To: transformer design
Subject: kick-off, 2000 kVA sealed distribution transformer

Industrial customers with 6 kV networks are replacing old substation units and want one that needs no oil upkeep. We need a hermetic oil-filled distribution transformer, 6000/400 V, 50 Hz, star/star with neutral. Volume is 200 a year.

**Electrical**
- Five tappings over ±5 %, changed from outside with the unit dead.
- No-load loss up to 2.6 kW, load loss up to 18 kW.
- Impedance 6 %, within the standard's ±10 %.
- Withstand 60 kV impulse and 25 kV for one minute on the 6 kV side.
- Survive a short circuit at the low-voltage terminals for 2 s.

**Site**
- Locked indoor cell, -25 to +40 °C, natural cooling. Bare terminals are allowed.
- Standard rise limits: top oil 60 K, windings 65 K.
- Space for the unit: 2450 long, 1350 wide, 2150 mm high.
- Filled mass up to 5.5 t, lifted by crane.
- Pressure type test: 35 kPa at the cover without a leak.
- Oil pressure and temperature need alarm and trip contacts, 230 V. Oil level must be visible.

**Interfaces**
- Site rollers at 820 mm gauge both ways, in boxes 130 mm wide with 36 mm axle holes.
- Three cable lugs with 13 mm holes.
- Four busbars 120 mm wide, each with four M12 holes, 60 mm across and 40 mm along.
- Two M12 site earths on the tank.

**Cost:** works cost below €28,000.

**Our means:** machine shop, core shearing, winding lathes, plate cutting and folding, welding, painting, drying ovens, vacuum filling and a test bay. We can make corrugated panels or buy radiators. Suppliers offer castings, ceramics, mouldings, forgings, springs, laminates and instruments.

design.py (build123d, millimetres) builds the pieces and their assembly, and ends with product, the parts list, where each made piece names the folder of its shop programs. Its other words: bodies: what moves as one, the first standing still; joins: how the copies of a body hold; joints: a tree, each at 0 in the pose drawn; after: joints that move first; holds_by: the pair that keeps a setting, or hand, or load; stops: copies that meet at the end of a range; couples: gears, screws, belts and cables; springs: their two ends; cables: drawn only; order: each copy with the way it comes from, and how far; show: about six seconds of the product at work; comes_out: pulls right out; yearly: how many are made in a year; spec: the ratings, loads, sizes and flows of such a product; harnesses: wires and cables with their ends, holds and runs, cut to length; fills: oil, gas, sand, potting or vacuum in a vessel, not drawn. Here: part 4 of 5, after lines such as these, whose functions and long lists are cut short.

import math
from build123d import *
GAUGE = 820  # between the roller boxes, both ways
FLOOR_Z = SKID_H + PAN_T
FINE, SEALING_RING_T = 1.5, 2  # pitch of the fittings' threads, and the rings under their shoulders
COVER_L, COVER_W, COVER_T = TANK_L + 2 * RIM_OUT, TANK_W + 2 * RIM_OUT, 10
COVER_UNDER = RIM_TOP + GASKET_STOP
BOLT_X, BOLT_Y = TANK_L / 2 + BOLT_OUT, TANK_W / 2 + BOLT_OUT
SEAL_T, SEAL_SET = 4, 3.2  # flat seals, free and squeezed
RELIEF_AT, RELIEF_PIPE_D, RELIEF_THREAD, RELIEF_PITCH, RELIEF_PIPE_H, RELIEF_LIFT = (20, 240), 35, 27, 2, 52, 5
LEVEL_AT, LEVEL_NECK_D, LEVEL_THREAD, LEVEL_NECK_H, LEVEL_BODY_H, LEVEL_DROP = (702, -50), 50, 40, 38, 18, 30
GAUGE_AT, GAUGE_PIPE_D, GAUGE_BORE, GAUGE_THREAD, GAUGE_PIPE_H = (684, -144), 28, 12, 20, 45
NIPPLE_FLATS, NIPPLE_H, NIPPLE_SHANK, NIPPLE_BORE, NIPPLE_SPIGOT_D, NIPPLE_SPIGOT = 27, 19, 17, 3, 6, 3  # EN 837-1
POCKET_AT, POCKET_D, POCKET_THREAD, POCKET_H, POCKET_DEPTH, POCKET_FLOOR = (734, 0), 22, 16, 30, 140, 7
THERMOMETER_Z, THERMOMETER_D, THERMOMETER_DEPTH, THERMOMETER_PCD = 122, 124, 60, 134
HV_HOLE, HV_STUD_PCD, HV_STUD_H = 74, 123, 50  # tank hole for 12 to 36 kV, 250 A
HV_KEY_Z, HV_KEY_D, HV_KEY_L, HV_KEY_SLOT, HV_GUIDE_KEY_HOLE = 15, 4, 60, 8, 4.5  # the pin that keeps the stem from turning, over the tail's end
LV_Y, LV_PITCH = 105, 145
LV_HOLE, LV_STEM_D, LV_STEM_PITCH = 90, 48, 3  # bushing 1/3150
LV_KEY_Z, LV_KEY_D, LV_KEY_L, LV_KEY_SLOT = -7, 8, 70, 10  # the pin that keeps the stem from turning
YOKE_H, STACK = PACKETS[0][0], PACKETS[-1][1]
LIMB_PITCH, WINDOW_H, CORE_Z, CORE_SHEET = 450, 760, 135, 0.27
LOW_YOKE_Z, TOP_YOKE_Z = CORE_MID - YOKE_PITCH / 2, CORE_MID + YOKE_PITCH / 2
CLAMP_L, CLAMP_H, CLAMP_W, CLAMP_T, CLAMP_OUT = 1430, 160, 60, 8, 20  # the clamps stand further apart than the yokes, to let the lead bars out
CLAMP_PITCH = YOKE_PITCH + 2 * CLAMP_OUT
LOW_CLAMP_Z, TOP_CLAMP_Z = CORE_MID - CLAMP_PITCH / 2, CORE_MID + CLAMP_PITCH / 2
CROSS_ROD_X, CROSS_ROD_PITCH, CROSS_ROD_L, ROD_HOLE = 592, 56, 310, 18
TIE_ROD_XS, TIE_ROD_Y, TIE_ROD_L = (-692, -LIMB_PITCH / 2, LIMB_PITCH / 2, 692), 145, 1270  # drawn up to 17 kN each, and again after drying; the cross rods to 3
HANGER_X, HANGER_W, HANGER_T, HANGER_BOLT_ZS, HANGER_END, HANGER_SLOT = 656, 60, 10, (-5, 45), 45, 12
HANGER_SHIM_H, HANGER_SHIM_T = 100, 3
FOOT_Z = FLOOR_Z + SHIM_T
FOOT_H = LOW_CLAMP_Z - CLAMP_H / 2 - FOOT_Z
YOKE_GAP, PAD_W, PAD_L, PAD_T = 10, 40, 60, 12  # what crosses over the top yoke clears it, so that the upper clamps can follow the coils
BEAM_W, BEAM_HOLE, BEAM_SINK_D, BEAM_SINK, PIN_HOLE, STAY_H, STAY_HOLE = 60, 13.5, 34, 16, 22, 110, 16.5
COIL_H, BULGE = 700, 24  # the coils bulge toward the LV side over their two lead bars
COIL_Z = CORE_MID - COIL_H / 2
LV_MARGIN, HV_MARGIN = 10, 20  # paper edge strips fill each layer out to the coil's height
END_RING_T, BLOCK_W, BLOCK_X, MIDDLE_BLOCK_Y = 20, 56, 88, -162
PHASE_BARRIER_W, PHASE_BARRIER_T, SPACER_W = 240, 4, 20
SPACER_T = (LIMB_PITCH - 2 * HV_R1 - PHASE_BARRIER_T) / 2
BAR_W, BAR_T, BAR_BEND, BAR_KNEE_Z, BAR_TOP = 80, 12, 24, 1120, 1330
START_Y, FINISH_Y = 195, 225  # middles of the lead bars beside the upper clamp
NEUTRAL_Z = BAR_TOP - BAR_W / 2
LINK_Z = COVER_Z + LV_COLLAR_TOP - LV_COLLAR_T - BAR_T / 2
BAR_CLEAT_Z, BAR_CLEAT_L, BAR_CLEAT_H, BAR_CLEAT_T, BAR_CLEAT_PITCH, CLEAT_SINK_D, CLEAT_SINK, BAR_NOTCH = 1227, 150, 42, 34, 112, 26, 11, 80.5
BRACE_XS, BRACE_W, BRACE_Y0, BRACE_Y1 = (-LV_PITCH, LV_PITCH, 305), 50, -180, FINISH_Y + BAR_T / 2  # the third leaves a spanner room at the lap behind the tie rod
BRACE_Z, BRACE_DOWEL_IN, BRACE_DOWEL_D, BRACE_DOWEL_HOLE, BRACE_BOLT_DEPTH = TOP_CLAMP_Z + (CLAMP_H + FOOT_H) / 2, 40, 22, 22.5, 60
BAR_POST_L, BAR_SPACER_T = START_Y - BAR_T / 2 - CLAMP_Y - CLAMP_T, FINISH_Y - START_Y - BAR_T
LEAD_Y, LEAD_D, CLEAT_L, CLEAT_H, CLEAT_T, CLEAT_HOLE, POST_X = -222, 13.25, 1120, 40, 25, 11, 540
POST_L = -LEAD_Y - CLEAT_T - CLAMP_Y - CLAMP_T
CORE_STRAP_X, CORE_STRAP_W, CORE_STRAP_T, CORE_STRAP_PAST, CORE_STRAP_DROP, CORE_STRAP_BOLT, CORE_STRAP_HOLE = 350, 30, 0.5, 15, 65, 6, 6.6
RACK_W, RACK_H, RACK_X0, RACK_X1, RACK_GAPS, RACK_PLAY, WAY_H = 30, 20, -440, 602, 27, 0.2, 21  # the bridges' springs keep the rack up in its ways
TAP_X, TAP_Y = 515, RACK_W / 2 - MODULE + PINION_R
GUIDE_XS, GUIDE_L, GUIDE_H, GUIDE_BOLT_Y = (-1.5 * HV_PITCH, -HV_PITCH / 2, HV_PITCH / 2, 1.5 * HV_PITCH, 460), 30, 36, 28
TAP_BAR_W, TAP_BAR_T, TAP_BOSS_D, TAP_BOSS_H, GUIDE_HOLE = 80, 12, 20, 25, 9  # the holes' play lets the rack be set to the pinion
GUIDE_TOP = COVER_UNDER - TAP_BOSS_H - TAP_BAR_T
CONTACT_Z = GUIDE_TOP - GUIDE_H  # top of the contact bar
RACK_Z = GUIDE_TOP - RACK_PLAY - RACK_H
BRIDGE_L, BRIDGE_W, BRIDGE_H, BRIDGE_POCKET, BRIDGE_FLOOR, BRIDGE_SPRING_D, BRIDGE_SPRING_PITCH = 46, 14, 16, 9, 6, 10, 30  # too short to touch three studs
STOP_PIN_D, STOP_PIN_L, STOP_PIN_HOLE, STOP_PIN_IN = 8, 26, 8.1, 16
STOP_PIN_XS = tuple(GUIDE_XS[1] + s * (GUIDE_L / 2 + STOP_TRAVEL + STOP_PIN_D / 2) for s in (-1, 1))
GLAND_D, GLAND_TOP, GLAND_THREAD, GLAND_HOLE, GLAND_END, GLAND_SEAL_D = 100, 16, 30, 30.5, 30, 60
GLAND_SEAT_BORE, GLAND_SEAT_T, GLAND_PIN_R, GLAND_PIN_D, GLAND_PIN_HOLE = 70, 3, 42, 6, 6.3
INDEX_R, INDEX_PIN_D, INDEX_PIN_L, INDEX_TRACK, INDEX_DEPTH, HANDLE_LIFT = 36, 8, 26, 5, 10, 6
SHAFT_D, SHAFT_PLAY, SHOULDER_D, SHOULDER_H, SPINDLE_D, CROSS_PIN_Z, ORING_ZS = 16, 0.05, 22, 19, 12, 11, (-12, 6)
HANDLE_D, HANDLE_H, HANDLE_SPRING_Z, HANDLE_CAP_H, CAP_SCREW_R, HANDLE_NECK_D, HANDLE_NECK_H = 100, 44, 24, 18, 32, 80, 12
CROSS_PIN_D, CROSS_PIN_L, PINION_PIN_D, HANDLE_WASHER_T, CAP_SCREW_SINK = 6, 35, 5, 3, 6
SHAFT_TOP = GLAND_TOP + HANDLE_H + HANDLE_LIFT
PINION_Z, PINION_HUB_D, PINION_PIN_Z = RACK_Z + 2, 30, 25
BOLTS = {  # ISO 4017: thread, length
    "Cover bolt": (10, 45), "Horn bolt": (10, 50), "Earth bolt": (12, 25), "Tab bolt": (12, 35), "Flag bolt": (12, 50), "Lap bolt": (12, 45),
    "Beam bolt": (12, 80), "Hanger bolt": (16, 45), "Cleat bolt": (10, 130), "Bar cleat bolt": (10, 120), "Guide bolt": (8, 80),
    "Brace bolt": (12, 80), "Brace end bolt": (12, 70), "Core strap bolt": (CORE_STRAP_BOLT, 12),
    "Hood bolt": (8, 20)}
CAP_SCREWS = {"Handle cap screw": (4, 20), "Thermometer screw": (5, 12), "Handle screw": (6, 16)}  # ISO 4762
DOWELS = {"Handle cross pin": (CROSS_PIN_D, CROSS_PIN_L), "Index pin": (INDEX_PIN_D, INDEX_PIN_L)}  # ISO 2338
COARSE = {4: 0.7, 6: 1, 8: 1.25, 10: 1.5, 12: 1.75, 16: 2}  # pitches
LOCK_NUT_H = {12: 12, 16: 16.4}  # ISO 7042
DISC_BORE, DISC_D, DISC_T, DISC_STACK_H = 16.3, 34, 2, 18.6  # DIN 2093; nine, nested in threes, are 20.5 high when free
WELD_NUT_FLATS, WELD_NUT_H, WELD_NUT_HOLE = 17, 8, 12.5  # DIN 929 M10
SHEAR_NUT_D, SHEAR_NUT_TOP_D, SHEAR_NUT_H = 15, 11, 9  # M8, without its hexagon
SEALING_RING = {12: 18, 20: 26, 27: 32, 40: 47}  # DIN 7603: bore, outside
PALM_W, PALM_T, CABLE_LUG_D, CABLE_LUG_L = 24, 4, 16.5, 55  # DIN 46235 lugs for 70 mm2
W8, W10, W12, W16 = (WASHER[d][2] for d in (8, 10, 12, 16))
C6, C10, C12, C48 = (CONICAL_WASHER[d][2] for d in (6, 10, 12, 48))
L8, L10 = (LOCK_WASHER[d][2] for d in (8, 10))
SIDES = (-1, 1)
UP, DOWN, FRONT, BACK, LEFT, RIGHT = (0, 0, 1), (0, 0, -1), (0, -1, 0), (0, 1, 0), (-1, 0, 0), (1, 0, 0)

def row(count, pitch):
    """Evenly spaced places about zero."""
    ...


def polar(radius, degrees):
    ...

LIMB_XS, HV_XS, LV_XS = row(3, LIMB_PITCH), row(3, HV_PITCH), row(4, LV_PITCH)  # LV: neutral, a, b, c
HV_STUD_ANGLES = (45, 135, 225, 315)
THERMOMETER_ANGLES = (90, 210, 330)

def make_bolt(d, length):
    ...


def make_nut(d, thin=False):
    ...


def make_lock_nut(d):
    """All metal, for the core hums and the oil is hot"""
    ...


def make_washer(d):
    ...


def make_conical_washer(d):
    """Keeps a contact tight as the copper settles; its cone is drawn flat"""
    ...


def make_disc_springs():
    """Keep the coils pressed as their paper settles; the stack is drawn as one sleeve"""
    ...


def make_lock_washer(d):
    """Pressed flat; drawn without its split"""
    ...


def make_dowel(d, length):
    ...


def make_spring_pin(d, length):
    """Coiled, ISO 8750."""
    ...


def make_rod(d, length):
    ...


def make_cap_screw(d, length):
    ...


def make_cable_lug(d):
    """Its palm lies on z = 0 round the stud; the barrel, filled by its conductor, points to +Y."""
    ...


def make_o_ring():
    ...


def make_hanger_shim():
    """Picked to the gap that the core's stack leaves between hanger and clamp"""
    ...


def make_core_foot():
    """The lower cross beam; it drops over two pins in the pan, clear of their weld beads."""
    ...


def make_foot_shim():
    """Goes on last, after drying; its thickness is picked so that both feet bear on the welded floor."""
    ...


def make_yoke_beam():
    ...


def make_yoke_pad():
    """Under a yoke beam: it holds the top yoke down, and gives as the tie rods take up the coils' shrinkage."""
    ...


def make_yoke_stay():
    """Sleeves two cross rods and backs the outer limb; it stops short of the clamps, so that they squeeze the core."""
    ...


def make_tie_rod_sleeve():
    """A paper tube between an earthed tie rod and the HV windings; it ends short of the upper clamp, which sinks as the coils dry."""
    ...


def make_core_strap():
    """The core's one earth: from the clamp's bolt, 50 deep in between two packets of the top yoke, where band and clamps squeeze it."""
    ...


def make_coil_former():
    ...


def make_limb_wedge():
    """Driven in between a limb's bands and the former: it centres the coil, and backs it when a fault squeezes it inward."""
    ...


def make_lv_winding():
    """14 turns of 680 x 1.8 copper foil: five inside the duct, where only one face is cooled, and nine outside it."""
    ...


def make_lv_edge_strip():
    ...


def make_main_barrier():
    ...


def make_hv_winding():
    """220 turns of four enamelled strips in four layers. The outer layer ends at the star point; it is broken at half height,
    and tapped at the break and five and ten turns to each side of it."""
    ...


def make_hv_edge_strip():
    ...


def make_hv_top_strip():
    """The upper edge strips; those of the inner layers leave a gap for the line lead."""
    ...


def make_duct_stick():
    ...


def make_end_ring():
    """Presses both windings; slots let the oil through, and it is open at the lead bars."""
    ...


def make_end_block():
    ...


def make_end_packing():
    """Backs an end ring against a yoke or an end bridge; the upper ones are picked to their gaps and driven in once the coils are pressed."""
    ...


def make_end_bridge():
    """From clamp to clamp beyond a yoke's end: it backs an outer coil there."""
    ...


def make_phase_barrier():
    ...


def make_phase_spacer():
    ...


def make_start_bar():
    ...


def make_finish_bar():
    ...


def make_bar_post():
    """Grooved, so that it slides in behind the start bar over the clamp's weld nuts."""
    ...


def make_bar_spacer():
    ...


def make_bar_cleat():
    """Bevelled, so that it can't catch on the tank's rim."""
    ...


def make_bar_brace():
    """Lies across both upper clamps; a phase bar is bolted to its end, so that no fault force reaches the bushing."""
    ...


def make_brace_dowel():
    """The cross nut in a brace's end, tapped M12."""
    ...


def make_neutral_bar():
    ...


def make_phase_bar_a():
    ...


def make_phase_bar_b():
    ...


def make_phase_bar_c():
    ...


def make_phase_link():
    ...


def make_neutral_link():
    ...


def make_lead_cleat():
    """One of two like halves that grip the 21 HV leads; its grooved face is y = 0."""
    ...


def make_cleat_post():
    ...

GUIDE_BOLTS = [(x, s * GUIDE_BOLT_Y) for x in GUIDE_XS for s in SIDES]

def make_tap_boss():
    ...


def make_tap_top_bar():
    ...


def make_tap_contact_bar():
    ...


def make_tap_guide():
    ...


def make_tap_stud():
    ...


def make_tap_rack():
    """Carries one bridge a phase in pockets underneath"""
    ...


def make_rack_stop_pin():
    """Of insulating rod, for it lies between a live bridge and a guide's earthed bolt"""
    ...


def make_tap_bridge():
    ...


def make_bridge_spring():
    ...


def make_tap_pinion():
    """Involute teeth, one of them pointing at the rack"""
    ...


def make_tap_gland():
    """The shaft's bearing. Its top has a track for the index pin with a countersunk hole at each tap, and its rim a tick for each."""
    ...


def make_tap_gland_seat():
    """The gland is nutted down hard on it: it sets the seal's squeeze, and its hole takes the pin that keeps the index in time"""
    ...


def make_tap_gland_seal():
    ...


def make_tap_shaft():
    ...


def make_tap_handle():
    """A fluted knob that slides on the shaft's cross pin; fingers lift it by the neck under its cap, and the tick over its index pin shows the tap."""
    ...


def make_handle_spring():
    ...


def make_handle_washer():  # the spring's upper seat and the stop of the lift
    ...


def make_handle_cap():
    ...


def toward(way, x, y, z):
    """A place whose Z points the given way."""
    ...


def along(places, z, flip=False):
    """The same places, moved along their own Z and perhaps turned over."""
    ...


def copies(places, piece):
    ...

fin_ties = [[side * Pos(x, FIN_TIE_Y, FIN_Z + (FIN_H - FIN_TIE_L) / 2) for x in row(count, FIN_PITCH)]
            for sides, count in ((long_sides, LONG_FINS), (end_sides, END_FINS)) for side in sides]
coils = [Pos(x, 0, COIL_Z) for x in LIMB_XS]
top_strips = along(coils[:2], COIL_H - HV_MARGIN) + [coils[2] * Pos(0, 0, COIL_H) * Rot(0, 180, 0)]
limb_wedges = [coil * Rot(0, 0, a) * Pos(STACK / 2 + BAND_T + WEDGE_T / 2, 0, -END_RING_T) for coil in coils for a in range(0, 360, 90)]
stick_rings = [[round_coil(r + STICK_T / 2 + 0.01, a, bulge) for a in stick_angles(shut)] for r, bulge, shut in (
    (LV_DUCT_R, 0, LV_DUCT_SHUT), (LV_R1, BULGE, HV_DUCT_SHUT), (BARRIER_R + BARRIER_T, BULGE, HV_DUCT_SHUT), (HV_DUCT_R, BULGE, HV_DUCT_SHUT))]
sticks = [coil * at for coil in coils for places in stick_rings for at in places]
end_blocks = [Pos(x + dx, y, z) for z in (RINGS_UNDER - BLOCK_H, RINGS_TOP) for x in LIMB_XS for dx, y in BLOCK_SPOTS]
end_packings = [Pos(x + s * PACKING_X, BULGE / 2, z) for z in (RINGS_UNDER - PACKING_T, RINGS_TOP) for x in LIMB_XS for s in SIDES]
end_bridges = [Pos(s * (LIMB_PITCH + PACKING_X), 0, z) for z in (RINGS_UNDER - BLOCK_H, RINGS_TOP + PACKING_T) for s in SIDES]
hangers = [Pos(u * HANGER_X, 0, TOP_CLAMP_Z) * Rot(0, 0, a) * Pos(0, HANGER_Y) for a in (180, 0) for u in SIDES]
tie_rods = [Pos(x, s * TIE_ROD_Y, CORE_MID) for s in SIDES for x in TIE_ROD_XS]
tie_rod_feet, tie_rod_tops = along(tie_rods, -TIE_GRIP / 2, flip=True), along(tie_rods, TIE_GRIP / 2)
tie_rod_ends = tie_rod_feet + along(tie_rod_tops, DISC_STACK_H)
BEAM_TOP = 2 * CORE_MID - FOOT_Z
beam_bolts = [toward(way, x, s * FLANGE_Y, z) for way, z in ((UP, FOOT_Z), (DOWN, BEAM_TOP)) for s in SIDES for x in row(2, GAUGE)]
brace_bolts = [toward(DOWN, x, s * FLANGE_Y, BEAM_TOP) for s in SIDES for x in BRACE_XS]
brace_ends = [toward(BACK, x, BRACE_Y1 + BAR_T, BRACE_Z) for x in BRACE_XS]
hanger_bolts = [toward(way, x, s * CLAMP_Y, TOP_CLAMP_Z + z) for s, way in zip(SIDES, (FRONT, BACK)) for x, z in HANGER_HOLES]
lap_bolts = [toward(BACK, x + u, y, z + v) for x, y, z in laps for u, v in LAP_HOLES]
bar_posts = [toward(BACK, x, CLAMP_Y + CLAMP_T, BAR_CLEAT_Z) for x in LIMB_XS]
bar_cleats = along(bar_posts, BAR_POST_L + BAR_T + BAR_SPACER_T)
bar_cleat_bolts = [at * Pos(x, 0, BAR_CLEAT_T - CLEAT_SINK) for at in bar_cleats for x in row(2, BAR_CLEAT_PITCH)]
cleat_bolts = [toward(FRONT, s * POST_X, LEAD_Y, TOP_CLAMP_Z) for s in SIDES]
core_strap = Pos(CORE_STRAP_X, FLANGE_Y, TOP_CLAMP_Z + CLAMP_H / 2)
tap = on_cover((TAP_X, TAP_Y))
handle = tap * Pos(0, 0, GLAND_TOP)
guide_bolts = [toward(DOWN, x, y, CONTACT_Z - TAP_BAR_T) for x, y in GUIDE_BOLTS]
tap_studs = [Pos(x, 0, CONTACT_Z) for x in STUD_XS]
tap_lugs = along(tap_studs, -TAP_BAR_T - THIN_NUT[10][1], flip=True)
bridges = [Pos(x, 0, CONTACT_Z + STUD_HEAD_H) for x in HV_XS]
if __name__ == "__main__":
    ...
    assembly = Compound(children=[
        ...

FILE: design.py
        *copies(along(tie_rods, (TIE_ROD_L + DISC_STACK_H) / 2), make_rod(16, TIE_ROD_L)),  # Tie rod
        *copies(along(tie_rods, (CLAMP_H - CLAMP_PITCH) / 2), make_tie_rod_sleeve()),  # Tie rod sleeve
        *copies(tie_rod_tops, make_disc_springs()),  # Tie rod springs
        *copies(tie_rod_ends, make_washer(16)),  # Tie rod washer
        *copies(along(tie_rod_ends, W16), make_lock_nut(16)),  # Tie rod nut
        *copies([Pos(x, 0, FOOT_Z) for x in row(2, GAUGE)], make_core_foot()),  # Core foot
        *copies([Pos(x, 0, FLOOR_Z) for x in row(2, GAUGE)], make_foot_shim()),  # Foot shim
        *copies([toward(DOWN, x, 0, BEAM_TOP) for x in row(2, GAUGE)], make_yoke_beam()),  # Yoke beam
        *copies([Pos(x, 0, TOP_YOKE_Z + (YOKE_H + YOKE_GAP - PAD_T) / 2) for x in row(2, GAUGE)], make_yoke_pad()),  # Yoke pad
        *copies([Pos(x, 0, z) for z in (LOW_YOKE_Z, TOP_YOKE_Z) for x in row(2, 2 * CROSS_ROD_X)], make_yoke_stay()),  # Yoke stay
        *copies(along(beam_bolts, BEAM_SINK - W12, flip=True), make_bolt(*BOLTS["Beam bolt"])),  # Beam bolt
        *copies(along(beam_bolts, BEAM_SINK, flip=True) + along(beam_bolts, FOOT_H + CLAMP_T), make_washer(12)),  # Beam washer
        *copies(along(beam_bolts, FOOT_H + CLAMP_T + W12), make_lock_nut(12)),  # Beam nut
        *copies([at * Pos(0, (HANGER_T + HANGER_SHIM_T) / 2) for at in hangers], make_hanger_shim()),  # Hanger shim
        *copies(along(hanger_bolts, CLAMP_T), make_bolt(*BOLTS["Hanger bolt"])),  # Hanger bolt
        *copies(along(hanger_bolts, -HANGER_SHIM_T - HANGER_T, flip=True), make_washer(16)),  # Hanger washer
        *copies(along(hanger_bolts, -HANGER_SHIM_T - HANGER_T - W16, flip=True), make_lock_nut(16)),  # Hanger nut
        core_strap * make_core_strap(),  # Core strap-1
        core_strap * Pos(0, 0, CORE_STRAP_T) * make_conical_washer(CORE_STRAP_BOLT),  # Core strap washer-1
        core_strap * Pos(0, 0, CORE_STRAP_T + C6) * make_bolt(*BOLTS["Core strap bolt"]),  # Core strap bolt-1

        *copies(along(coils, -END_RING_T), make_coil_former()),  # Coil former
        *copies(limb_wedges, make_limb_wedge()),  # Limb wedge
        *copies(along(coils, LV_MARGIN), make_lv_winding()),  # LV winding
        *copies(coils + along(coils, COIL_H - LV_MARGIN), make_lv_edge_strip()),  # LV edge strip
        *copies(coils, make_main_barrier()),  # Main barrier
        *copies(along(coils, HV_MARGIN), make_hv_winding()),  # HV winding
        *copies(coils, make_hv_edge_strip()),  # HV edge strip
        *copies(top_strips, make_hv_top_strip()),  # HV top strip
        *copies(sticks, make_duct_stick()),  # Duct stick
        *copies(along(coils, -END_RING_T) + along(coils, COIL_H), make_end_ring()),  # End ring
        *copies(end_blocks, make_end_block()),  # End block
        *copies(end_packings, make_end_packing()),  # End packing
        *copies(end_bridges, make_end_bridge()),  # End bridge
        *copies([Pos(x, 0, CORE_Z + YOKE_H) for x in row(2, LIMB_PITCH)], make_phase_barrier()),  # Phase barrier
        *copies([Pos(x + dx, BULGE / 2, COIL_Z) for x in row(2, LIMB_PITCH) for dx in row(2, PHASE_BARRIER_T + SPACER_T)], make_phase_spacer()),  # Phase spacer
        *copies(coils, make_start_bar()),  # Start bar
        *copies(coils, make_finish_bar()),  # Finish bar
        *copies(bar_posts, make_bar_post()),  # Bar post
        *copies(along(bar_posts, BAR_POST_L + BAR_T), make_bar_spacer()),  # Bar spacer
        *copies(bar_cleats, make_bar_cleat()),  # Bar cleat
        *copies(bar_cleat_bolts, make_washer(10)),  # Bar cleat washer
        *copies(along(bar_cleat_bolts, W10), make_lock_washer(10)),  # Bar cleat lock washer
        *copies(along(bar_cleat_bolts, W10 + L10), make_bolt(*BOLTS["Bar cleat bolt"])),  # Bar cleat bolt

        Pos(0, START_Y + BAR_T, NEUTRAL_Z) * make_neutral_bar(),  # Neutral bar-1
        Pos(LIMB_XS[0], FINISH_Y + BAR_T, NEUTRAL_Z) * make_phase_bar_a(),  # Phase bar A-1
        Pos(LIMB_XS[1], FINISH_Y + BAR_T, NEUTRAL_Z) * make_phase_bar_b(),  # Phase bar B-1
        Pos(LIMB_XS[2], FINISH_Y + BAR_T, NEUTRAL_Z) * make_phase_bar_c(),  # Phase bar C-1
        *copies([Pos(x, 0, BEAM_TOP) * Rot(0, 180, 0) for x in BRACE_XS], make_bar_brace()),  # Bar brace
        *copies([toward(RIGHT, x, BRACE_Y1 - BRACE_DOWEL_IN, BRACE_Z) for x in BRACE_XS], make_brace_dowel()),  # Brace dowel
        *copies(along(brace_bolts, BEAM_SINK - W12, flip=True), make_bolt(*BOLTS["Brace bolt"])),  # Brace bolt
        *copies(along(brace_bolts, BEAM_SINK, flip=True) + along(brace_bolts, FOOT_H + CLAMP_T), make_washer(12)),  # Brace washer
        *copies(along(brace_bolts, FOOT_H + CLAMP_T + W12), make_lock_nut(12)),  # Brace nut
        *copies(brace_ends, make_conical_washer(12)),  # Brace end washer
        *copies(along(brace_ends, C12), make_bolt(*BOLTS["Brace end bolt"])),  # Brace end bolt
        Pos(LV_XS[0], LV_Y, LINK_Z) * make_neutral_link(),  # Neutral link-1
        *copies([Pos(x, LV_Y, LINK_Z) for x in LV_XS[1:]], make_phase_link()),  # Phase link
        *copies(along(lap_bolts, BAR_T + C12), make_bolt(*BOLTS["Lap bolt"])),  # Lap bolt
        *copies(along(lap_bolts, BAR_T) + along(lap_bolts, -BAR_T, flip=True), make_conical_washer(12)),  # Lap washer
        *copies(along(lap_bolts, -BAR_T - C12, flip=True), make_nut(12)),  # Lap nut
        *copies(along(cleat_bolts, -CLEAT_T - POST_L), make_cleat_post()),  # Cleat post
        *copies([Pos(0, LEAD_Y, TOP_CLAMP_Z) * Rot(0, 0, a) for a in (0, 180)], make_lead_cleat()),  # Lead cleat
        *copies(along(cleat_bolts, CLEAT_T - CLEAT_SINK), make_washer(10)),  # Cleat washer
        *copies(along(cleat_bolts, CLEAT_T - CLEAT_SINK + W10), make_lock_washer(10)),  # Cleat lock washer
        *copies(along(cleat_bolts, CLEAT_T - CLEAT_SINK + W10 + L10), make_bolt(*BOLTS["Cleat bolt"])),  # Cleat bolt

        *copies([Pos(x, y, COVER_UNDER - TAP_BOSS_H) for x, y in GUIDE_BOLTS], make_tap_boss()),  # Tap boss
        Pos(0, 0, GUIDE_TOP) * make_tap_top_bar(),  # Tap top bar-1
        Pos(0, 0, CONTACT_Z - TAP_BAR_T) * make_tap_contact_bar(),  # Tap contact bar-1
        *copies([Pos(x, 0, GUIDE_TOP) for x in GUIDE_XS], make_tap_guide()),  # Tap guide
        *copies(guide_bolts, make_washer(8)),  # Guide washer
        *copies(along(guide_bolts, W8), make_lock_washer(8)),  # Guide lock washer
        *copies(along(guide_bolts, W8 + L8), make_bolt(*BOLTS["Guide bolt"])),  # Guide bolt
        *copies(tap_studs, make_tap_stud()),  # Tap stud
        *copies(along(tap_studs, -TAP_BAR_T, flip=True), make_nut(10, thin=True)),  # Tap stud nut
        *copies(tap_lugs, make_cable_lug(10)),  # Tap lug
        *copies(along(tap_lugs, PALM_T), make_conical_washer(10)),  # Tap lug washer
        *copies(along(tap_lugs, PALM_T + C10), make_nut(10)),  # Tap lug nut
        Pos(0, 0, RACK_Z) * make_tap_rack(),  # Tap rack-1
        *copies([toward(FRONT, x, STOP_PIN_IN - RACK_W / 2, RACK_Z + RACK_H / 2) for x in STOP_PIN_XS], make_rack_stop_pin()),  # Rack stop pin
        *copies(bridges, make_tap_bridge()),  # Tap bridge
        *copies([at * Pos(x, 0, BRIDGE_FLOOR) for at in bridges for x in row(2, BRIDGE_SPRING_PITCH)], make_bridge_spring()),  # Bridge spring
        tap * make_tap_gland(),  # Tap gland-1
        tap * make_tap_gland_seat(),  # Tap gland seat-1
        tap * Pos(0, GLAND_PIN_R) * make_spring_pin(GLAND_PIN_D, GLAND_TOP),  # Tap gland pin-1
        tap * Pos(0, 0, (GLAND_SEAT_T - SEAL_T) / 2) * make_tap_gland_seal(),  # Tap gland seal-1
        tap * toward(DOWN, 0, 0, -COVER_T) * make_nut(GLAND_THREAD, thin=True),  # Tap gland nut-1
        tap * make_tap_shaft(),  # Tap shaft-1
        *copies([tap * Pos(0, 0, z) for z in ORING_ZS], make_o_ring()),  # Shaft O-ring
        Pos(TAP_X, TAP_Y, PINION_Z) * make_tap_pinion(),  # Tap pinion-1
        toward(BACK, TAP_X, TAP_Y - PINION_HUB_D / 2, PINION_Z + PINION_PIN_Z) * make_spring_pin(PINION_PIN_D, PINION_HUB_D),  # Pinion pin-1
        handle * toward(BACK, 0, -CROSS_PIN_L / 2, CROSS_PIN_Z) * make_dowel(*DOWELS["Handle cross pin"]),  # Handle cross pin-1
        handle * make_tap_handle(),  # Tap handle-1
        handle * Pos(0, -INDEX_R, -INDEX_DEPTH) * make_dowel(*DOWELS["Index pin"]),  # Index pin-1
        handle * Pos(0, 0, HANDLE_SPRING_Z) * make_handle_spring(),  # Handle spring-1
        tap * Pos(0, 0, SHAFT_TOP) * make_handle_washer(),  # Handle washer-1
        tap * Pos(0, 0, SHAFT_TOP + HANDLE_WASHER_T) * make_cap_screw(*CAP_SCREWS["Handle screw"]),  # Handle screw-1
        handle * Pos(0, 0, HANDLE_H) * make_handle_cap(),  # Handle cap-1
        *copies([handle * Pos(s * CAP_SCREW_R, 0, HANDLE_H + HANDLE_CAP_H - CAP_SCREW_SINK) for s in SIDES], make_cap_screw(*CAP_SCREWS["Handle cap screw"])),  # Handle cap screw
    ])


# ---------------------------------------------------------------- product
def each(name, first, last=None):
    """Copy names: the first so many, or from one number to another."""
    return [f"{name}-{k}" for k in (range(1, first + 1) if last is None else range(first, last + 1))]


def made(material, finish, *names):
    return {name: {"folder": name.lower().replace(" ", "_"), "material": material, "finish": finish} for name in names}


def bought(item, *names, **more):
    return {name: {"bought": item, **more} for name in names}


def thread(male, d, pitch, z0, z1):
    return {"male": male, "d": d, "pitch": pitch, "from": [0, 0, z0], "to": [0, 0, z1]}


def joined(how, names, hosts):
    """Shares the copies evenly among their hosts, in order."""
    return [[hosts[k * len(hosts) // len(names)], name, how] for k, name in enumerate(names)]


def put(names, way=None, travel=None):
    step = {"put": [names] if isinstance(names, str) else names}
    return step | {"from": way, "travel": travel} if way else step


def lead_in(names, *moves):
    """Several straight moves, (way, length) each, from the place outward."""
    return put(names) | {"path": [[length * v for v in way] for way, length in moves]}


def wound(names):
    return put(names) | {"in_place": "wound"}


def group(name, *steps):
    return {"group": name, "steps": list(steps)}


PAINT, GLAZE, PAPER, RED, YELLOW_ZINC = "#a9cdd2 paint", "#38121f glaze", "#b98a4e pressboard", "#c8385a paint", "#d8c284 zinc steel"
RELIEF, LEVEL = "pressure relief valve 25 kPa M27x2 with trip contact 230 V 1 A", "float oil level indicator M40x1.5"
PRESSURE_GAUGE = "contact pressure-vacuum gauge -100 to 60 kPa, M20x1.5, contacts 230 V 1 A"
THERMOMETER = "capillary dial thermometer 0-120 C with two contacts 230 V 1 A"

pieces = {
    **made("mild steel S235", PAINT, "Pan", "Pan end", "Pan drain end", "Skid channel", "Skid plate", "Corner strip", "Long fin rod", "End fin rod",
           "Long rim", "End rim", "Long gasket stop", "End gasket stop", "Lashing gusset", "Pan stiffener", "Pan knee", "Pan end rib",
           "Locating pin", "Earth boss", "Drain boss", "Plate holder"),
    **made("mild steel S235", PAINT, "Cover", "Cover rib", "Lifting lug", "Hanger", "Earth tab", "Filler pipe", "Relief pipe", "Level neck", "Gauge pipe",
           "Thermometer pocket", "Thermometer bracket", "Tap boss", "Tap gland seat", "Hood seat", "Filler hood"),
    **made("mild steel S235", PAINT, "Long fin wall", "End fin wall"),
    **made("mild steel S235", "steel", "Fin tie", "Hanger shim", "Brace dowel"),
    **made("stainless steel 304", PAINT, "Cover insert"),
    **made("mild steel S235", "grey paint", "Lower clamp", "Upper HV clamp", "Upper LV clamp", "Clamp tube"),
    **made("mild steel S235", "zinc steel", "Upper horn", "Lower horn", "Filler cap"),
    **made("mild steel S235", YELLOW_ZINC, "Clamp ring"),
    **made("stainless steel 304", "stainless steel", "Drain plug", "Tap shaft", "Handle washer", "Handle spring"),
    **made("spring steel", "steel", "Bridge spring"),
    **made("aluminium 5052-H32", "aluminium", "Rating plate"),
    **made("aluminium 6061-T6", "aluminium", "Clamp claw"),
    **made("aluminium 6061-T6", RED, "Tap handle", "Handle cap"),
    **made("brass C360", "brass", "HV stem", "HV cap", "Horn washer", "LV cap", "Tap gland"),
    **made("brass CC754S", "brass", "LV flag"),
    **made("copper ETP", "copper", "LV stem", "LV collar", "Start bar", "Finish bar", "Neutral bar", "Phase bar A", "Phase bar B", "Phase bar C",
           "Core strap", "Bonding strap", "Tap stud", "Tap bridge"),
    **made("porcelain", GLAZE, "HV porcelain", "LV porcelain", "LV lower porcelain"),
    **made("rubber NBR", "black rubber", "Cover gasket", "Drain seat", "Filler seal", "HV gasket", "HV seal", "LV gasket", "LV seal", "Tap gland seal", "Yoke pad"),
    **made("grain-oriented electrical steel", "#5d6268 steel", "Yoke", "Top yoke", "Outer limb", "Centre limb"),
    **made("copper winding", "copper", "LV winding", "HV winding"),
    **made("insulation winding", PAPER, "Coil former", "Main barrier", "Limb band", "Yoke band", "LV edge strip", "HV edge strip", "HV top strip", "Tie rod sleeve"),
    **made("pressboard", PAPER, "Clamp liner", "Foot shim", "Phase barrier", "LV cover packing", "LV collar packing"),
    **made("laminated pressboard", PAPER, "Duct stick", "Limb wedge", "Phase spacer", "End ring", "End packing"),
    **made("densified wood", "beech", "Core foot", "Yoke beam", "Yoke stay", "End block", "End bridge", "Lead cleat", "Cleat post",
           "Bar post", "Bar spacer", "Bar cleat", "Bar brace"),
    **made("phenolic laminate", "#6b3d1e plastic", "HV stem guide", "Tap top bar", "Tap contact bar", "Tap guide", "Tap rack", "Tap pinion"),
    **made("pultruded GRP", "#c9cf9a plastic", "Rack stop pin"),
    **{name: {"bought": f"ISO4017 M{d}x{length}"} for name, (d, length) in BOLTS.items()},
    **{name: {"bought": f"ISO4762 M{d}x{length}", "finish": "stainless steel"} for name, (d, length) in CAP_SCREWS.items()},
    **{name: {"bought": f"ISO2338 {d}x{length}", "finish": "stainless steel"} for name, (d, length) in DOWELS.items()},
    **bought(f"drawn-arc welding stud ISO 13918 RD, M10 x {HV_STUD_H}", "Bushing stud", material="mild steel S235", finish="steel", grams=36),
    **bought(f"ROD M16x{CROSS_ROD_L}", "Cross rod"),
    **bought(f"ROD M16x{TIE_ROD_L}", "Tie rod"),
    **bought("ISO4032 M10", "Cover nut", "Ring nut"),
    **bought("ISO4032 M12", "Tab nut", "Flag nut", "Lap nut"),
    **bought("ISO4032 M12", "HV tail nut", "HV terminal nut", finish="brass"),
    **bought("all-metal lock nut ISO 7042, M12", "Beam nut", "Brace nut", material="steel", finish="zinc steel", grams=17),
    **bought("all-metal lock nut ISO 7042, M16", "Cross rod nut", "Tie rod nut", "Hanger nut", material="steel", finish="zinc steel", grams=36),
    **bought("hexagon weld nut DIN 929, M10", "Clamp weld nut", material="mild steel S235", finish="steel", grams=11),
    **bought("shear nut M8", "Hood nut", material="steel", finish="zinc steel", grams=6),
    **bought("ISO4032 M10", "Tap lug nut", finish="brass"),
    **bought("ISO4035 M10", "Tap stud nut", finish="brass"),
    **bought(f"ISO4035 M{GLAND_THREAD}x{FINE}", "Tap gland nut", finish="brass"),
    **bought(f"ISO4035 M{LV_STEM_D}x{LV_STEM_PITCH}", "LV stem nut", finish="brass"),
    **bought(f"ISO4032 M{LV_STEM_D}x{LV_STEM_PITCH}", "LV cap nut", finish="brass"),  # with fine threads these three are sold as ISO 8675 and 8673
    **bought("ISO7089 M8", "Guide washer"),
    **bought("ISO7089 M10", "Cover washer", "Ring washer", "Cleat washer", "Bar cleat washer"),
    **bought("ISO7089 M12", "Earth washer", "Tab washer", "Flag washer", "Beam washer", "Brace washer"),
    **bought("ISO7089 M12", "HV terminal washer", finish="brass"),
    **bought("ISO7089 M16", "Cross rod washer", "Tie rod washer", "Hanger washer"),
    **{f"{name} washer": {"bought": f"conical spring washer DIN 6796, {d}", "material": "spring steel", "finish": "zinc steel", "grams": grams}
       for name, d, grams in (("Core strap", CORE_STRAP_BOLT, 1.4), ("Tap lug", 10, 6), ("Line lug", 12, 12), ("Lap", 12, 12), ("Brace end", 12, 12))},
    **bought("conical spring washer 49 x 78 x 5, non-magnetic, flat at 35 kN", "LV stem washer", material="stainless steel 316", finish="stainless steel", grams=115),
    **bought(f"stack of nine disc springs DIN 2093, {DISC_D} x {DISC_BORE} x {DISC_T}", "Tie rod springs", material="spring steel", finish="blackened steel", grams=99),
    **{f"{name} link": {"bought": f"laminated flexible connector {BAR_W} x {BAR_T} x {length}, copper foils 0.2, ends press-welded and tinned",
                        "material": "copper", "finish": "copper", "grams": grams} for name, length, grams in (("Neutral", 410, 3230), ("Phase", 330, 2550))},
    **bought("spring lock washer DIN 127 B, 8", "Guide lock washer", material="spring steel", finish="zinc steel", grams=1.6),
    **bought("spring lock washer DIN 127 B, 10", "Cleat lock washer", "Bar cleat lock washer", material="spring steel", finish="zinc steel", grams=2.5),
    **bought("heavy washer DIN 7349, 10.5", "Horn bolt washer", material="steel", finish="zinc steel", grams=12),
    **{f"{name} sealing ring": {"bought": f"sealing ring DIN 7603 A {d} x {SEALING_RING[d]}", "material": "copper", "finish": "copper", "grams": grams}
       for name, d, grams in (("Relief", RELIEF_THREAD, 4), ("Level", LEVEL_THREAD, 8), ("Nipple", GAUGE_THREAD, 4))},
    **bought("cable lug DIN 46235 70 mm2, hole 13", "Line lug", material="copper", finish="copper", grams=60),
    **bought("cable lug DIN 46235 70 mm2, hole 10.5", "Tap lug", material="copper", finish="copper", grams=60),
    **bought(f"coiled spring pin ISO 8750, {HV_KEY_D} x {HV_KEY_L}", "HV key pin", material="stainless spring steel 301", finish="stainless steel", grams=4),
    **bought(f"coiled spring pin ISO 8750, {LV_KEY_D} x {LV_KEY_L}", "LV key pin", material="stainless spring steel 301", finish="stainless steel", grams=20),
    **bought(f"coiled spring pin ISO 8750, {GLAND_PIN_D} x {GLAND_TOP}", "Tap gland pin", material="stainless spring steel 301", finish="stainless steel", grams=2.5),
    **bought(f"coiled spring pin ISO 8750, {PINION_PIN_D} x {PINION_HUB_D}", "Pinion pin", material="stainless spring steel 301", finish="stainless steel", grams=3),
    **bought("RIVET 3x3", "Plate rivet"),
    **bought("ORING 12x2", "Shaft O-ring"),
    **bought(RELIEF, "Relief valve", material="brass", finish="brass", grams=260),
    **bought(RELIEF, "Relief cap", material="PA6", finish="#c8385a plastic", grams=40),
    **bought(RELIEF, "Relief switch", material="bakelite", finish="#2a2430 plastic", grams=60),
    **bought(LEVEL, "Level body", material="brass", finish="brass", grams=280),
    **bought(LEVEL, "Level dome", material="glass", finish="clear", grams=25),
    **bought(LEVEL, "Level float", material="PA6", finish="#f5a030 plastic", grams=35),
    **bought(PRESSURE_GAUGE, "Pressure gauge", material="bakelite", finish="#2a2430 plastic", grams=860),
    **bought(PRESSURE_GAUGE, "Gauge nipple", material="brass", finish="brass", grams=140),
    **bought(THERMOMETER, "Thermometer", material="bakelite", finish="#2a2430 plastic", grams=1100),
    **bought(THERMOMETER, "Bulb gland", material="steel", finish="blackened steel", grams=70),
    **bought(THERMOMETER, "Thermometer bulb", material="brass", finish="brass", grams=120),
}
pieces["Flag bolt"]["finish"] = YELLOW_ZINC
pieces["Hood bolt"]["finish"] = "steel"  # bare, for welding
bought_threads = {
    "Relief valve": [thread(True, RELIEF_THREAD, RELIEF_PITCH, 0, -14)],
    "Level body": [thread(True, LEVEL_THREAD, FINE, 0, -18)],
    "Gauge nipple": [thread(True, GAUGE_THREAD, FINE, 0, -NIPPLE_SHANK)],
    "Bulb gland": [thread(True, POCKET_THREAD, FINE, 0, -12)],
    "Thermometer": [{"male": False, "d": 5, "pitch": 0.8, "from": [*polar(THERMOMETER_PCD / 2, a), 0], "to": [*polar(THERMOMETER_PCD / 2, a), 8]}
                    for a in THERMOMETER_ANGLES],
    "Bushing stud": [thread(True, 10, COARSE[10], HV_STUD_H, 8)],
    "Clamp weld nut": [thread(False, 10, COARSE[10], WELD_NUT_H, -1)],
    "Hood nut": [thread(False, 8, COARSE[8], 0, SHEAR_NUT_H)],
    **{f"{name} nut": [thread(False, d, COARSE[d], 0, LOCK_NUT_H[d])] for name, d in (("Beam", 12), ("Brace", 12), ("Cross rod", 16), ("Tie rod", 16), ("Hanger", 16))},
}
for name, threads in bought_threads.items():
    pieces[name]["threads"] = threads

FIN_WALLS = each("Long fin wall", 2) + each("End fin wall", 2)
LIMBS = ["Outer limb-1", "Centre limb-1", "Outer limb-2"]
CLAMPS = [*each("Lower clamp", 2), "Upper HV clamp-1", "Upper LV clamp-1"]
LOCKED_BOLT = ("washer", "lock washer", "bolt")
LINKS = ["Neutral link-1", *each("Phase link", 3)]
PHASE_BARS = ["Phase bar A-1", "Phase bar B-1", "Phase bar C-1"]
ON_COVER = [*each("Lifting lug", 4), *each("Bushing stud", 12), "Earth tab-1", "Filler pipe-1", "Relief pipe-1", "Level neck-1", "Gauge pipe-1",
            "Thermometer pocket-1", "Thermometer bracket-1", "Tap gland seat-1"]
UNDER_COVER = each("Hanger", 4) + each("Tap boss", len(GUIDE_BOLTS))


def tie_names(wall):
    """The ties of one wall, counted from 0."""
    before = sum(len(places) for places in fin_ties[:wall])
    return each("Fin tie", before + 1, before + len(fin_ties[wall]))


def stick_names(coil, duct):
    """The sticks of one duct, counted outward from 0, of coil 1, 2 or 3."""
    counts = [len(places) for places in stick_rings]
    before = (coil - 1) * sum(counts) + sum(counts[:duct])
    return each("Duct stick", before + 1, before + counts[duct])


joins = [
    # Tank and cover: MAG welds, oil-tight along every seam of the shell; gasket stops are stitched, studs drawn-arc welded.
    *joined("weld", ["Pan end-1", "Pan drain end-1", *each("Skid channel", 4), *each("Long fin wall", 2), *each("Pan stiffener", 2), *each("Pan knee", 8),
                     *each("Pan end rib", 2), *each("Locating pin", 4), *each("Earth boss", 2)], ["Pan-1"]),
    *joined("weld", each("Pan end rib", 2), ["Pan end-1", "Pan drain end-1"]),
    *joined("weld", each("Skid plate", 8), ["Skid channel-1", "Skid channel-3"]),
    *joined("weld", each("Skid plate", 8), ["Skid channel-2", "Skid channel-4"]),
    *joined("weld", each("End fin wall", 2), ["Pan end-1", "Pan drain end-1"]),
    *[[wall, tie, "weld"] for k, wall in enumerate(FIN_WALLS) for tie in tie_names(k)],  # spot welds
    *joined("weld", each("Corner strip", 4), each("Long fin wall", 2)),
    *joined("weld", each("Corner strip", 4), 2 * each("End fin wall", 2)),
    *[[a, b, "weld"] for a in each("Long rim", 2) for b in each("End rim", 2)],
    *[join for side in ("Long", "End") for join in (
        *joined("weld", each(f"{side} fin rod", 4), each(f"{side} fin wall", 2)),
        *joined("weld", each(f"{side} rim", 2), each(f"{side} fin wall", 2)),
        *joined("weld", each(f"{side} gasket stop", 2), each(f"{side} rim", 2)))],
    *joined("weld", each("Lashing gusset", 4), each("Long rim", 2)),
    ["Drain boss-1", "Pan drain end-1", "weld"],
    ["Plate holder-1", "End fin rod-4", "weld"],
    *joined("weld", ["Cover insert-1", *ON_COVER, *UNDER_COVER, *each("Cover rib", 2)], ["Cover-1"]),
    *joined("weld", each("Hanger", 4), 2 * each("Cover rib", 2)),
    ["Hood seat-1", "Filler pipe-1", "weld"],
    *joined("weld", each("Hood bolt", 2), ["Hood seat-1"]),
    *joined("weld", each("Clamp weld nut", 6), ["Upper LV clamp-1"]),  # projection welds
    *joined("weld", each("Clamp weld nut", 7, 8), ["Upper HV clamp-1"]),
    *joined("weld", each("Clamp tube", 16), CLAMPS),
    *joined("rests", each("Tie rod sleeve", 8), each("Lower clamp", 2)),  # captive on their rods
    # Coils: the epoxy pattern on the paper cures and bonds turns, sticks and barriers; the foil is TIG welded to its bars.
    *joined("glue", each("Limb band", 9), LIMBS),
    *joined("glue", each("Yoke band", 8), ["Yoke-1", "Top yoke-1"]),
    *joined("glue", each("Limb wedge", 12), each("Limb band", 9)[2::3]),
    *joined("glue", each("LV winding", 3) + each("LV edge strip", 6), 3 * each("Coil former", 3)),
    *joined("glue", each("LV edge strip", 6), 2 * each("LV winding", 3)),
    *joined("glue", each("HV edge strip", 3) + each("HV top strip", 3), 2 * each("HV winding", 3)),
    *[[stick, f"{host}-{coil}", "glue"] for coil in (1, 2, 3) for duct, hosts in enumerate((
        ["LV winding"], ["LV winding", "Main barrier"], ["Main barrier", "HV winding"], ["HV winding"])) for stick in stick_names(coil, duct) for host in hosts],
    *joined("weld", each("Start bar", 3), each("LV winding", 3)),
    *joined("weld", each("Finish bar", 3), each("LV winding", 3)),
    *joined("glue", each("End block", 30), each("End ring", 6)),
    *joined("glue", each("End packing", 12), each("End ring", 6)),
    *joined("glue", each("End bridge", 4), [f"End packing-{k}" for k in (1, 6, 7, 12)]),
    *joined("glue", each("Yoke pad", 2), each("Yoke beam", 2)),
    *joined("glue", each("Phase spacer", 4), each("Phase barrier", 2)),
    *joined("glue", each("Phase spacer", 4), ["HV winding-1", "HV winding-2", "HV winding-2", "HV winding-3"]),
    *joined("glue", each("Clamp liner", 4), CLAMPS),
    *joined("glue", each("Foot shim", 2), each("Core foot", 2)),
    # LV bars and stems: silver-brazed by torch.
    *joined("solder", each("LV collar", 4), each("LV stem", 4)),
    *joined("solder", each("Start bar", 3), ["Neutral bar-1"]),
    *joined("solder", PHASE_BARS, each("Finish bar", 3)),
    *joined("press", each("HV key pin", 3), each("HV stem", 3)),
    *joined("press", each("LV key pin", 4), each("LV stem", 4)),
    ["Tap gland pin-1", "Tap gland-1", "press"],
    *joined("glue", each("Rack stop pin", 2), ["Tap rack-1"]),  # epoxy
    *joined("press", ["Pinion pin-1", "Handle cross pin-1"], ["Tap shaft-1"]),
    ["Index pin-1", "Tap handle-1", "press"],
]

tank_steps = [
    put("Pan-1"), put("Pan end-1", LEFT, 50), put("Pan drain end-1", RIGHT, 50),
    put(each("Skid channel", 4), DOWN, 100), put(each("Skid plate", 8), DOWN, 100), put(each("Locating pin", 4), UP, 300),
    put(each("Pan knee", 8) + each("Pan end rib", 2), UP, 300),
    put("Pan stiffener-1", FRONT, 300), put(["Pan stiffener-2", *each("Earth boss", 2)], BACK, 300), put("Drain boss-1", RIGHT, 50),
    *[group(f"wall {k + 1}", put(FIN_WALLS[k]), put(tie_names(k), inside, 250)) for k, inside in enumerate((BACK, FRONT, RIGHT, LEFT))],
    put("@wall 3", LEFT, 100), put("@wall 4", RIGHT, 100), put("@wall 1", FRONT, 300), put("@wall 2", BACK, 300),
    put(each("Corner strip", 4), UP, 1300),
    *[put(each(f"{side} fin rod", 4)[k::2], way, 50) for side in ("Long", "End") for k, way in enumerate((DOWN, UP))],
    group("rim", put("Long rim-1"), put(each("End rim", 2), UP, 80), put("Long rim-2", UP, 80), put(each("Long gasket stop", 2), UP, 30),
          put(each("End gasket stop", 2), UP, 30), put(each("Lashing gusset", 4), DOWN, 80)),
    put("@rim", UP, 80), put("Plate holder-1", RIGHT, 30), put("Rating plate-1", RIGHT, 30), put(each("Plate rivet", 4), RIGHT, 30),
    put("Drain seat-1", RIGHT, 400), put("Drain plug-1", RIGHT, 400), put(each("Earth washer", 2), BACK, 400), put(each("Earth bolt", 2), BACK, 400),
]


def coil_group(k):
    """The foil is wound on the former together with edge strips and sticks, and its ends are welded to the bars away from the paper."""
    lv_edges, hv_edges = each("LV edge strip", 6)[k - 1::3], [f"HV edge strip-{k}", f"HV top strip-{k}"]
    return group(f"coil {k}", put(f"Start bar-{k}"), wound(f"LV winding-{k}"), put(f"Finish bar-{k}", BACK, 100), put(f"Coil former-{k}", DOWN, 800), wound(lv_edges),
                 put(stick_names(k, 0), UP, 1000), put(stick_names(k, 1), UP, 1000), wound(f"Main barrier-{k}"), put(stick_names(k, 2), UP, 1000),
                 wound(f"HV winding-{k}"), wound(hv_edges), put(stick_names(k, 3), UP, 1000))


def clamp_steps(k, way, travel, *more):
    """A clamp is welded up and painted before it goes onto the core."""
    return [group(f"clamp {k}", put(CLAMPS[k - 1]), *more, put(each("Clamp tube", 4 * k - 3, 4 * k), FRONT if k % 2 else BACK, 80)), put(f"@clamp {k}", way, travel)]


def cross_rod_steps(first):
    rods = (first, first + 3)
    far = (first + 8, first + 11)
    return [put(f"Yoke stay-{first // 2 + 1}", LEFT, 200), put(f"Yoke stay-{first // 2 + 2}", RIGHT, 200), put(each("Cross rod", *rods), FRONT, 500),
            put(each("Cross rod washer", *rods), FRONT, 200), put(each("Cross rod nut", *rods), FRONT, 200),
            put(each("Cross rod washer", *far), BACK, 200), put(each("Cross rod nut", *far), BACK, 200)]


def into_channel(name, first, count, way):
    """Washers or nuts that go into the clamps' hollows from the side: so many on the HV side, then as many on the LV side."""
    return [lead_in(each(name, first + k * count, first + (k + 1) * count - 1), (way, 35), (side, 150)) for k, side in enumerate((FRONT, BACK))]


def hv_bushing_group(k):
    claws = [put(f"Clamp claw-{4 * k - 3 + n}", (*polar(1, a), 0), 60) for n, a in enumerate(HV_STUD_ANGLES)]
    return group(f"HV bushing {k}", put(f"HV porcelain-{k}"), put(f"HV stem guide-{k}", DOWN, 30), put(f"HV seal-{k}", UP, 30), put(f"HV cap-{k}", UP, 30),
                 put(f"HV stem-{k}", DOWN, 450), put(f"HV key pin-{k}", FRONT, 110), put(f"HV tail nut-{k}", DOWN, 60), put(f"Upper horn-{k}", UP, 120),
                 put(f"Horn washer-{k}", UP, 80), put(f"HV terminal nut-{k}", UP, 80), put(f"Clamp ring-{k}", DOWN, 200), *claws)


def lv_stem_group(k):
    """The link is nutted on and locked at the bench, with the collar's flats held, so that the porcelain takes none of the torque."""
    return group(f"LV stem {k}", put(f"LV stem-{k}"), put(f"LV collar-{k}", DOWN, 110), put(LINKS[k - 1], DOWN, 100), put(f"LV stem washer-{k}", DOWN, 350),
                 put(f"LV stem nut-{k}", DOWN, 350), put(f"LV stem nut-{k + 4}", DOWN, 350), put(f"LV collar packing-{k}", UP, 300),
                 put(f"LV lower porcelain-{k}", UP, 300), put(f"LV key pin-{k}", FRONT, 110))


core_steps = [
    put("Yoke-1"), put("Centre limb-1", UP, 200), put(each("Outer limb", 2), UP, 300), wound(each("Limb band", 9)), wound(each("Yoke band", 4)),
    put("Clamp liner-1", FRONT, 50), put("Clamp liner-2", BACK, 50), *clamp_steps(1, FRONT, 50), *clamp_steps(2, BACK, 50), *cross_rod_steps(1),
    put(each("Core foot", 2), DOWN, 100), put(each("Beam washer", 4), DOWN, 50), put(each("Beam bolt", 4), DOWN, 120),
    *into_channel("Beam washer", 9, 2, UP), *into_channel("Beam nut", 1, 2, UP),
    put(each("End block", 15) + each("End bridge", 2), UP, 1200), put(each("End packing", 6), UP, 1200), put(each("End ring", 3), UP, 1200),
    *[step for k in (1, 2, 3) for step in (coil_group(k), put(f"@coil {k}", UP, 1200))], put(each("Limb wedge", 12), UP, 1200),
    put(each("Phase barrier", 2), UP, 1200), put(each("Phase spacer", 4), UP, 1200), put(each("End ring", 4, 6), UP, 400), put(each("End block", 16, 30), UP, 400),
    put("Top yoke-1", UP, 300), put(each("Tie rod", 8), UP, 1300), put(each("Tie rod sleeve", 8), UP, 1200),
    put(each("Clamp liner", 3, 4), UP, 200), wound(each("Yoke band", 5, 8)), *clamp_steps(3, UP, 250, put(each("Clamp weld nut", 7, 8), BACK, 80)),
    *clamp_steps(4, UP, 250, put(each("Clamp weld nut", 6), BACK, 80)),
    put("Core strap-1", UP, 100), put("Core strap washer-1", UP, 80), put("Core strap bolt-1", UP, 80),
    put(each("Tie rod washer", 8), DOWN, 100), put(each("Tie rod nut", 8), DOWN, 100),
    put(each("Tie rod springs", 8), UP, 80), put(each("Tie rod washer", 9, 16), UP, 80), put(each("Tie rod nut", 9, 16), UP, 80),
    put(each("End bridge", 3, 4), FRONT, 500), put(each("End packing", 7, 12), FRONT, 350), *cross_rod_steps(5),
    put(each("Yoke pad", 2), UP, 100), put(each("Yoke beam", 2), UP, 100), put(each("Beam washer", 5, 8), UP, 50), put(each("Beam bolt", 5, 8), UP, 120),
    *[lead_in(f"{name}-{first + k}", (DOWN, 35), (inward, 30), (side, 150)) for name, first in (("Beam washer", 13), ("Beam nut", 5))
      for k, (side, inward) in enumerate(((FRONT, RIGHT), (FRONT, LEFT), (BACK, RIGHT), (BACK, LEFT)))],
    put("Neutral bar-1", UP, 250), put(PHASE_BARS, BACK, 100),
    *[lead_in(f"{name}-{k}", (way, 125), (BACK, 200)) for name in ("Bar post", "Bar spacer") for k, way in enumerate((RIGHT, RIGHT, LEFT), 1)],
    put(each("Bar cleat", 3), BACK, 50), *[put(each(f"Bar cleat {name}", 6), BACK, 200) for name in LOCKED_BOLT],
    *[step for k in (1, 2, 3) for step in (group(f"brace {k}", put(f"Bar brace-{k}"), put(f"Brace dowel-{k}", LEFT, 60)), put(f"@brace {k}", UP, 120))],
    put(each("Brace washer", 6), UP, 50), put(each("Brace bolt", 6), UP, 130),
    *[step for name, first in (("Brace washer", 7), ("Brace nut", 1)) for step in (
        lead_in(each(name, first, first + 2), (DOWN, 35), (FRONT, 150)),
        *[lead_in(f"{name}-{k}", (DOWN, 25), (aside, 30), (UP, 24), (BACK, 150)) for k, aside in enumerate((LEFT, RIGHT, LEFT), first + 3)])],
    put(each("Brace end washer", 3), BACK, 50), put(each("Brace end bolt", 3), BACK, 120),
    put(each("Cleat post", 2), FRONT, 150), put("Lead cleat-1", FRONT, 100),
]

tap_changer_group = group(
    "tap changer", put("Tap contact bar-1"), put(each("Tap stud", 18), UP, 50), put(each("Tap stud nut", 18), DOWN, 40), put(each("Tap guide", len(GUIDE_XS)), UP, 50),
    put(each("Tap bridge", 3), UP, 50), put(each("Bridge spring", 6), UP, 50), put("Tap rack-1", UP, 50), put(each("Rack stop pin", 2), FRONT, 60),
    put("Tap top bar-1", UP, 30))

cover_group = group(
    "cover", put("Cover-1"), put("Cover insert-1", UP, 30), put(ON_COVER, UP, 200),
    group("hood seat", put("Hood seat-1"), put(each("Hood bolt", 2), DOWN, 30)), put("@hood seat", UP, 80), put(UNDER_COVER, DOWN, 200), put(each("Cover rib", 2), DOWN, 400),
    put("Tab washer-1", FRONT, 350), put("Tab bolt-1", FRONT, 350), put("Tab washer-2", BACK, 350), put("Tab nut-1", BACK, 350),
    put(each("HV gasket", 3) + each("LV gasket", 4) + ["Tap gland seal-1"], UP, 300),
    *[step for k in (1, 2, 3) for step in (hv_bushing_group(k), put(f"@HV bushing {k}", UP, 450))],
    *[lead_in(each(name, 12)[n::4], (UP, 18), ((*polar(1, a), 0), 25), (UP, 300)) for name in ("Ring washer", "Ring nut") for n, a in enumerate(HV_STUD_ANGLES)],
    put(each("LV porcelain", 4), UP, 350), put(each("LV cover packing", 4), DOWN, 400),
    *[step for k in (1, 2, 3, 4) for step in (lv_stem_group(k), put(f"@LV stem {k}", DOWN, 600))],
    put(each("LV seal", 4), UP, 250), put(each("LV cap", 4), UP, 250), put(each("LV cap nut", 4), UP, 250),
    tap_changer_group, put("@tap changer", DOWN, 400), *[put(each(f"Guide {name}", len(GUIDE_BOLTS)), DOWN, 400) for name in LOCKED_BOLT],
    put("Tap gland-1", UP, 350), put("Tap gland pin-1", UP, 350), put("Tap gland nut-1", DOWN, 400),
    group("tap shaft", put("Tap shaft-1"), put("Shaft O-ring-2", DOWN, 90), put("Shaft O-ring-1", DOWN, 90), put("Handle cross pin-1", FRONT, 50)),
    put("@tap shaft", UP, 400), put("Tap pinion-1", DOWN, 400), put("Pinion pin-1", BACK, 350),
    group("tap handle", put("Tap handle-1"), put("Index pin-1", DOWN, 30)), put("@tap handle", UP, 300), put("Handle spring-1", UP, 300),
    put("Handle washer-1", UP, 300), put("Handle screw-1", UP, 300), put("Handle cap-1", UP, 300), put(each("Handle cap screw", 2), UP, 300))

active_group = group(
    "active part", *core_steps, cover_group, put("@cover", UP, 400),
    put(each("Hanger shim", 4)[::2], LEFT, 250), put(each("Hanger shim", 4)[1::2], RIGHT, 250),
    put(each("Hanger bolt", 4), FRONT, 250), put(each("Hanger bolt", 5, 8), BACK, 250),
    *[lead_in(each(name, first, first + 1), (way, 30), (end, 250)) for name in ("Hanger washer", "Hanger nut")
      for first, way, end in ((1, BACK, LEFT), (3, BACK, RIGHT), (5, FRONT, LEFT), (7, FRONT, RIGHT))],
    put(each("Lap washer", 16), BACK, 150), put(each("Lap bolt", 16), BACK, 200),
    lead_in(each("Lap washer", 17, 20), (FRONT, 25), (LEFT, 400), (BACK, 200)), lead_in(each("Lap nut", 4), (FRONT, 16), (LEFT, 400), (BACK, 200)),
    lead_in(each("Lap washer", 21, 32), (FRONT, 36), (UP, 70), (LEFT, 1200)), lead_in(each("Lap nut", 5, 16), (FRONT, 36), (UP, 70), (LEFT, 1200)),
    lead_in(each("Tap lug", 18), (DOWN, 40), (FRONT, 400)), lead_in(each("Tap lug washer", 18), (DOWN, 30), (FRONT, 400)),
    lead_in(each("Tap lug nut", 18), (DOWN, 30), (FRONT, 400)),
    lead_in(each("Line lug", 3), (DOWN, 30), (FRONT, 250)), lead_in(each("Line lug washer", 3), (DOWN, 30), (FRONT, 250)),
    lead_in(each("HV tail nut", 4, 6), (DOWN, 30), (FRONT, 250)),
    put("Lead cleat-2", FRONT, 150), *[put(each(f"Cleat {name}", 2), FRONT, 250) for name in LOCKED_BOLT], put(each("Foot shim", 2), DOWN, 30))

def round_rim(name, spots, way, length, first=1):
    """Fasteners of the cover, brought in over the fins, one side of the tank at a time."""
    def side_of(x, y):
        return (LEFT if x < 0 else RIGHT) if abs(x) == BOLT_X else FRONT if y < 0 else BACK

    return [lead_in([f"{name}-{k}" for k, spot in enumerate(spots, first) if side_of(*spot) == side], (way, length), (side, 400)) for side in (FRONT, BACK, LEFT, RIGHT)]
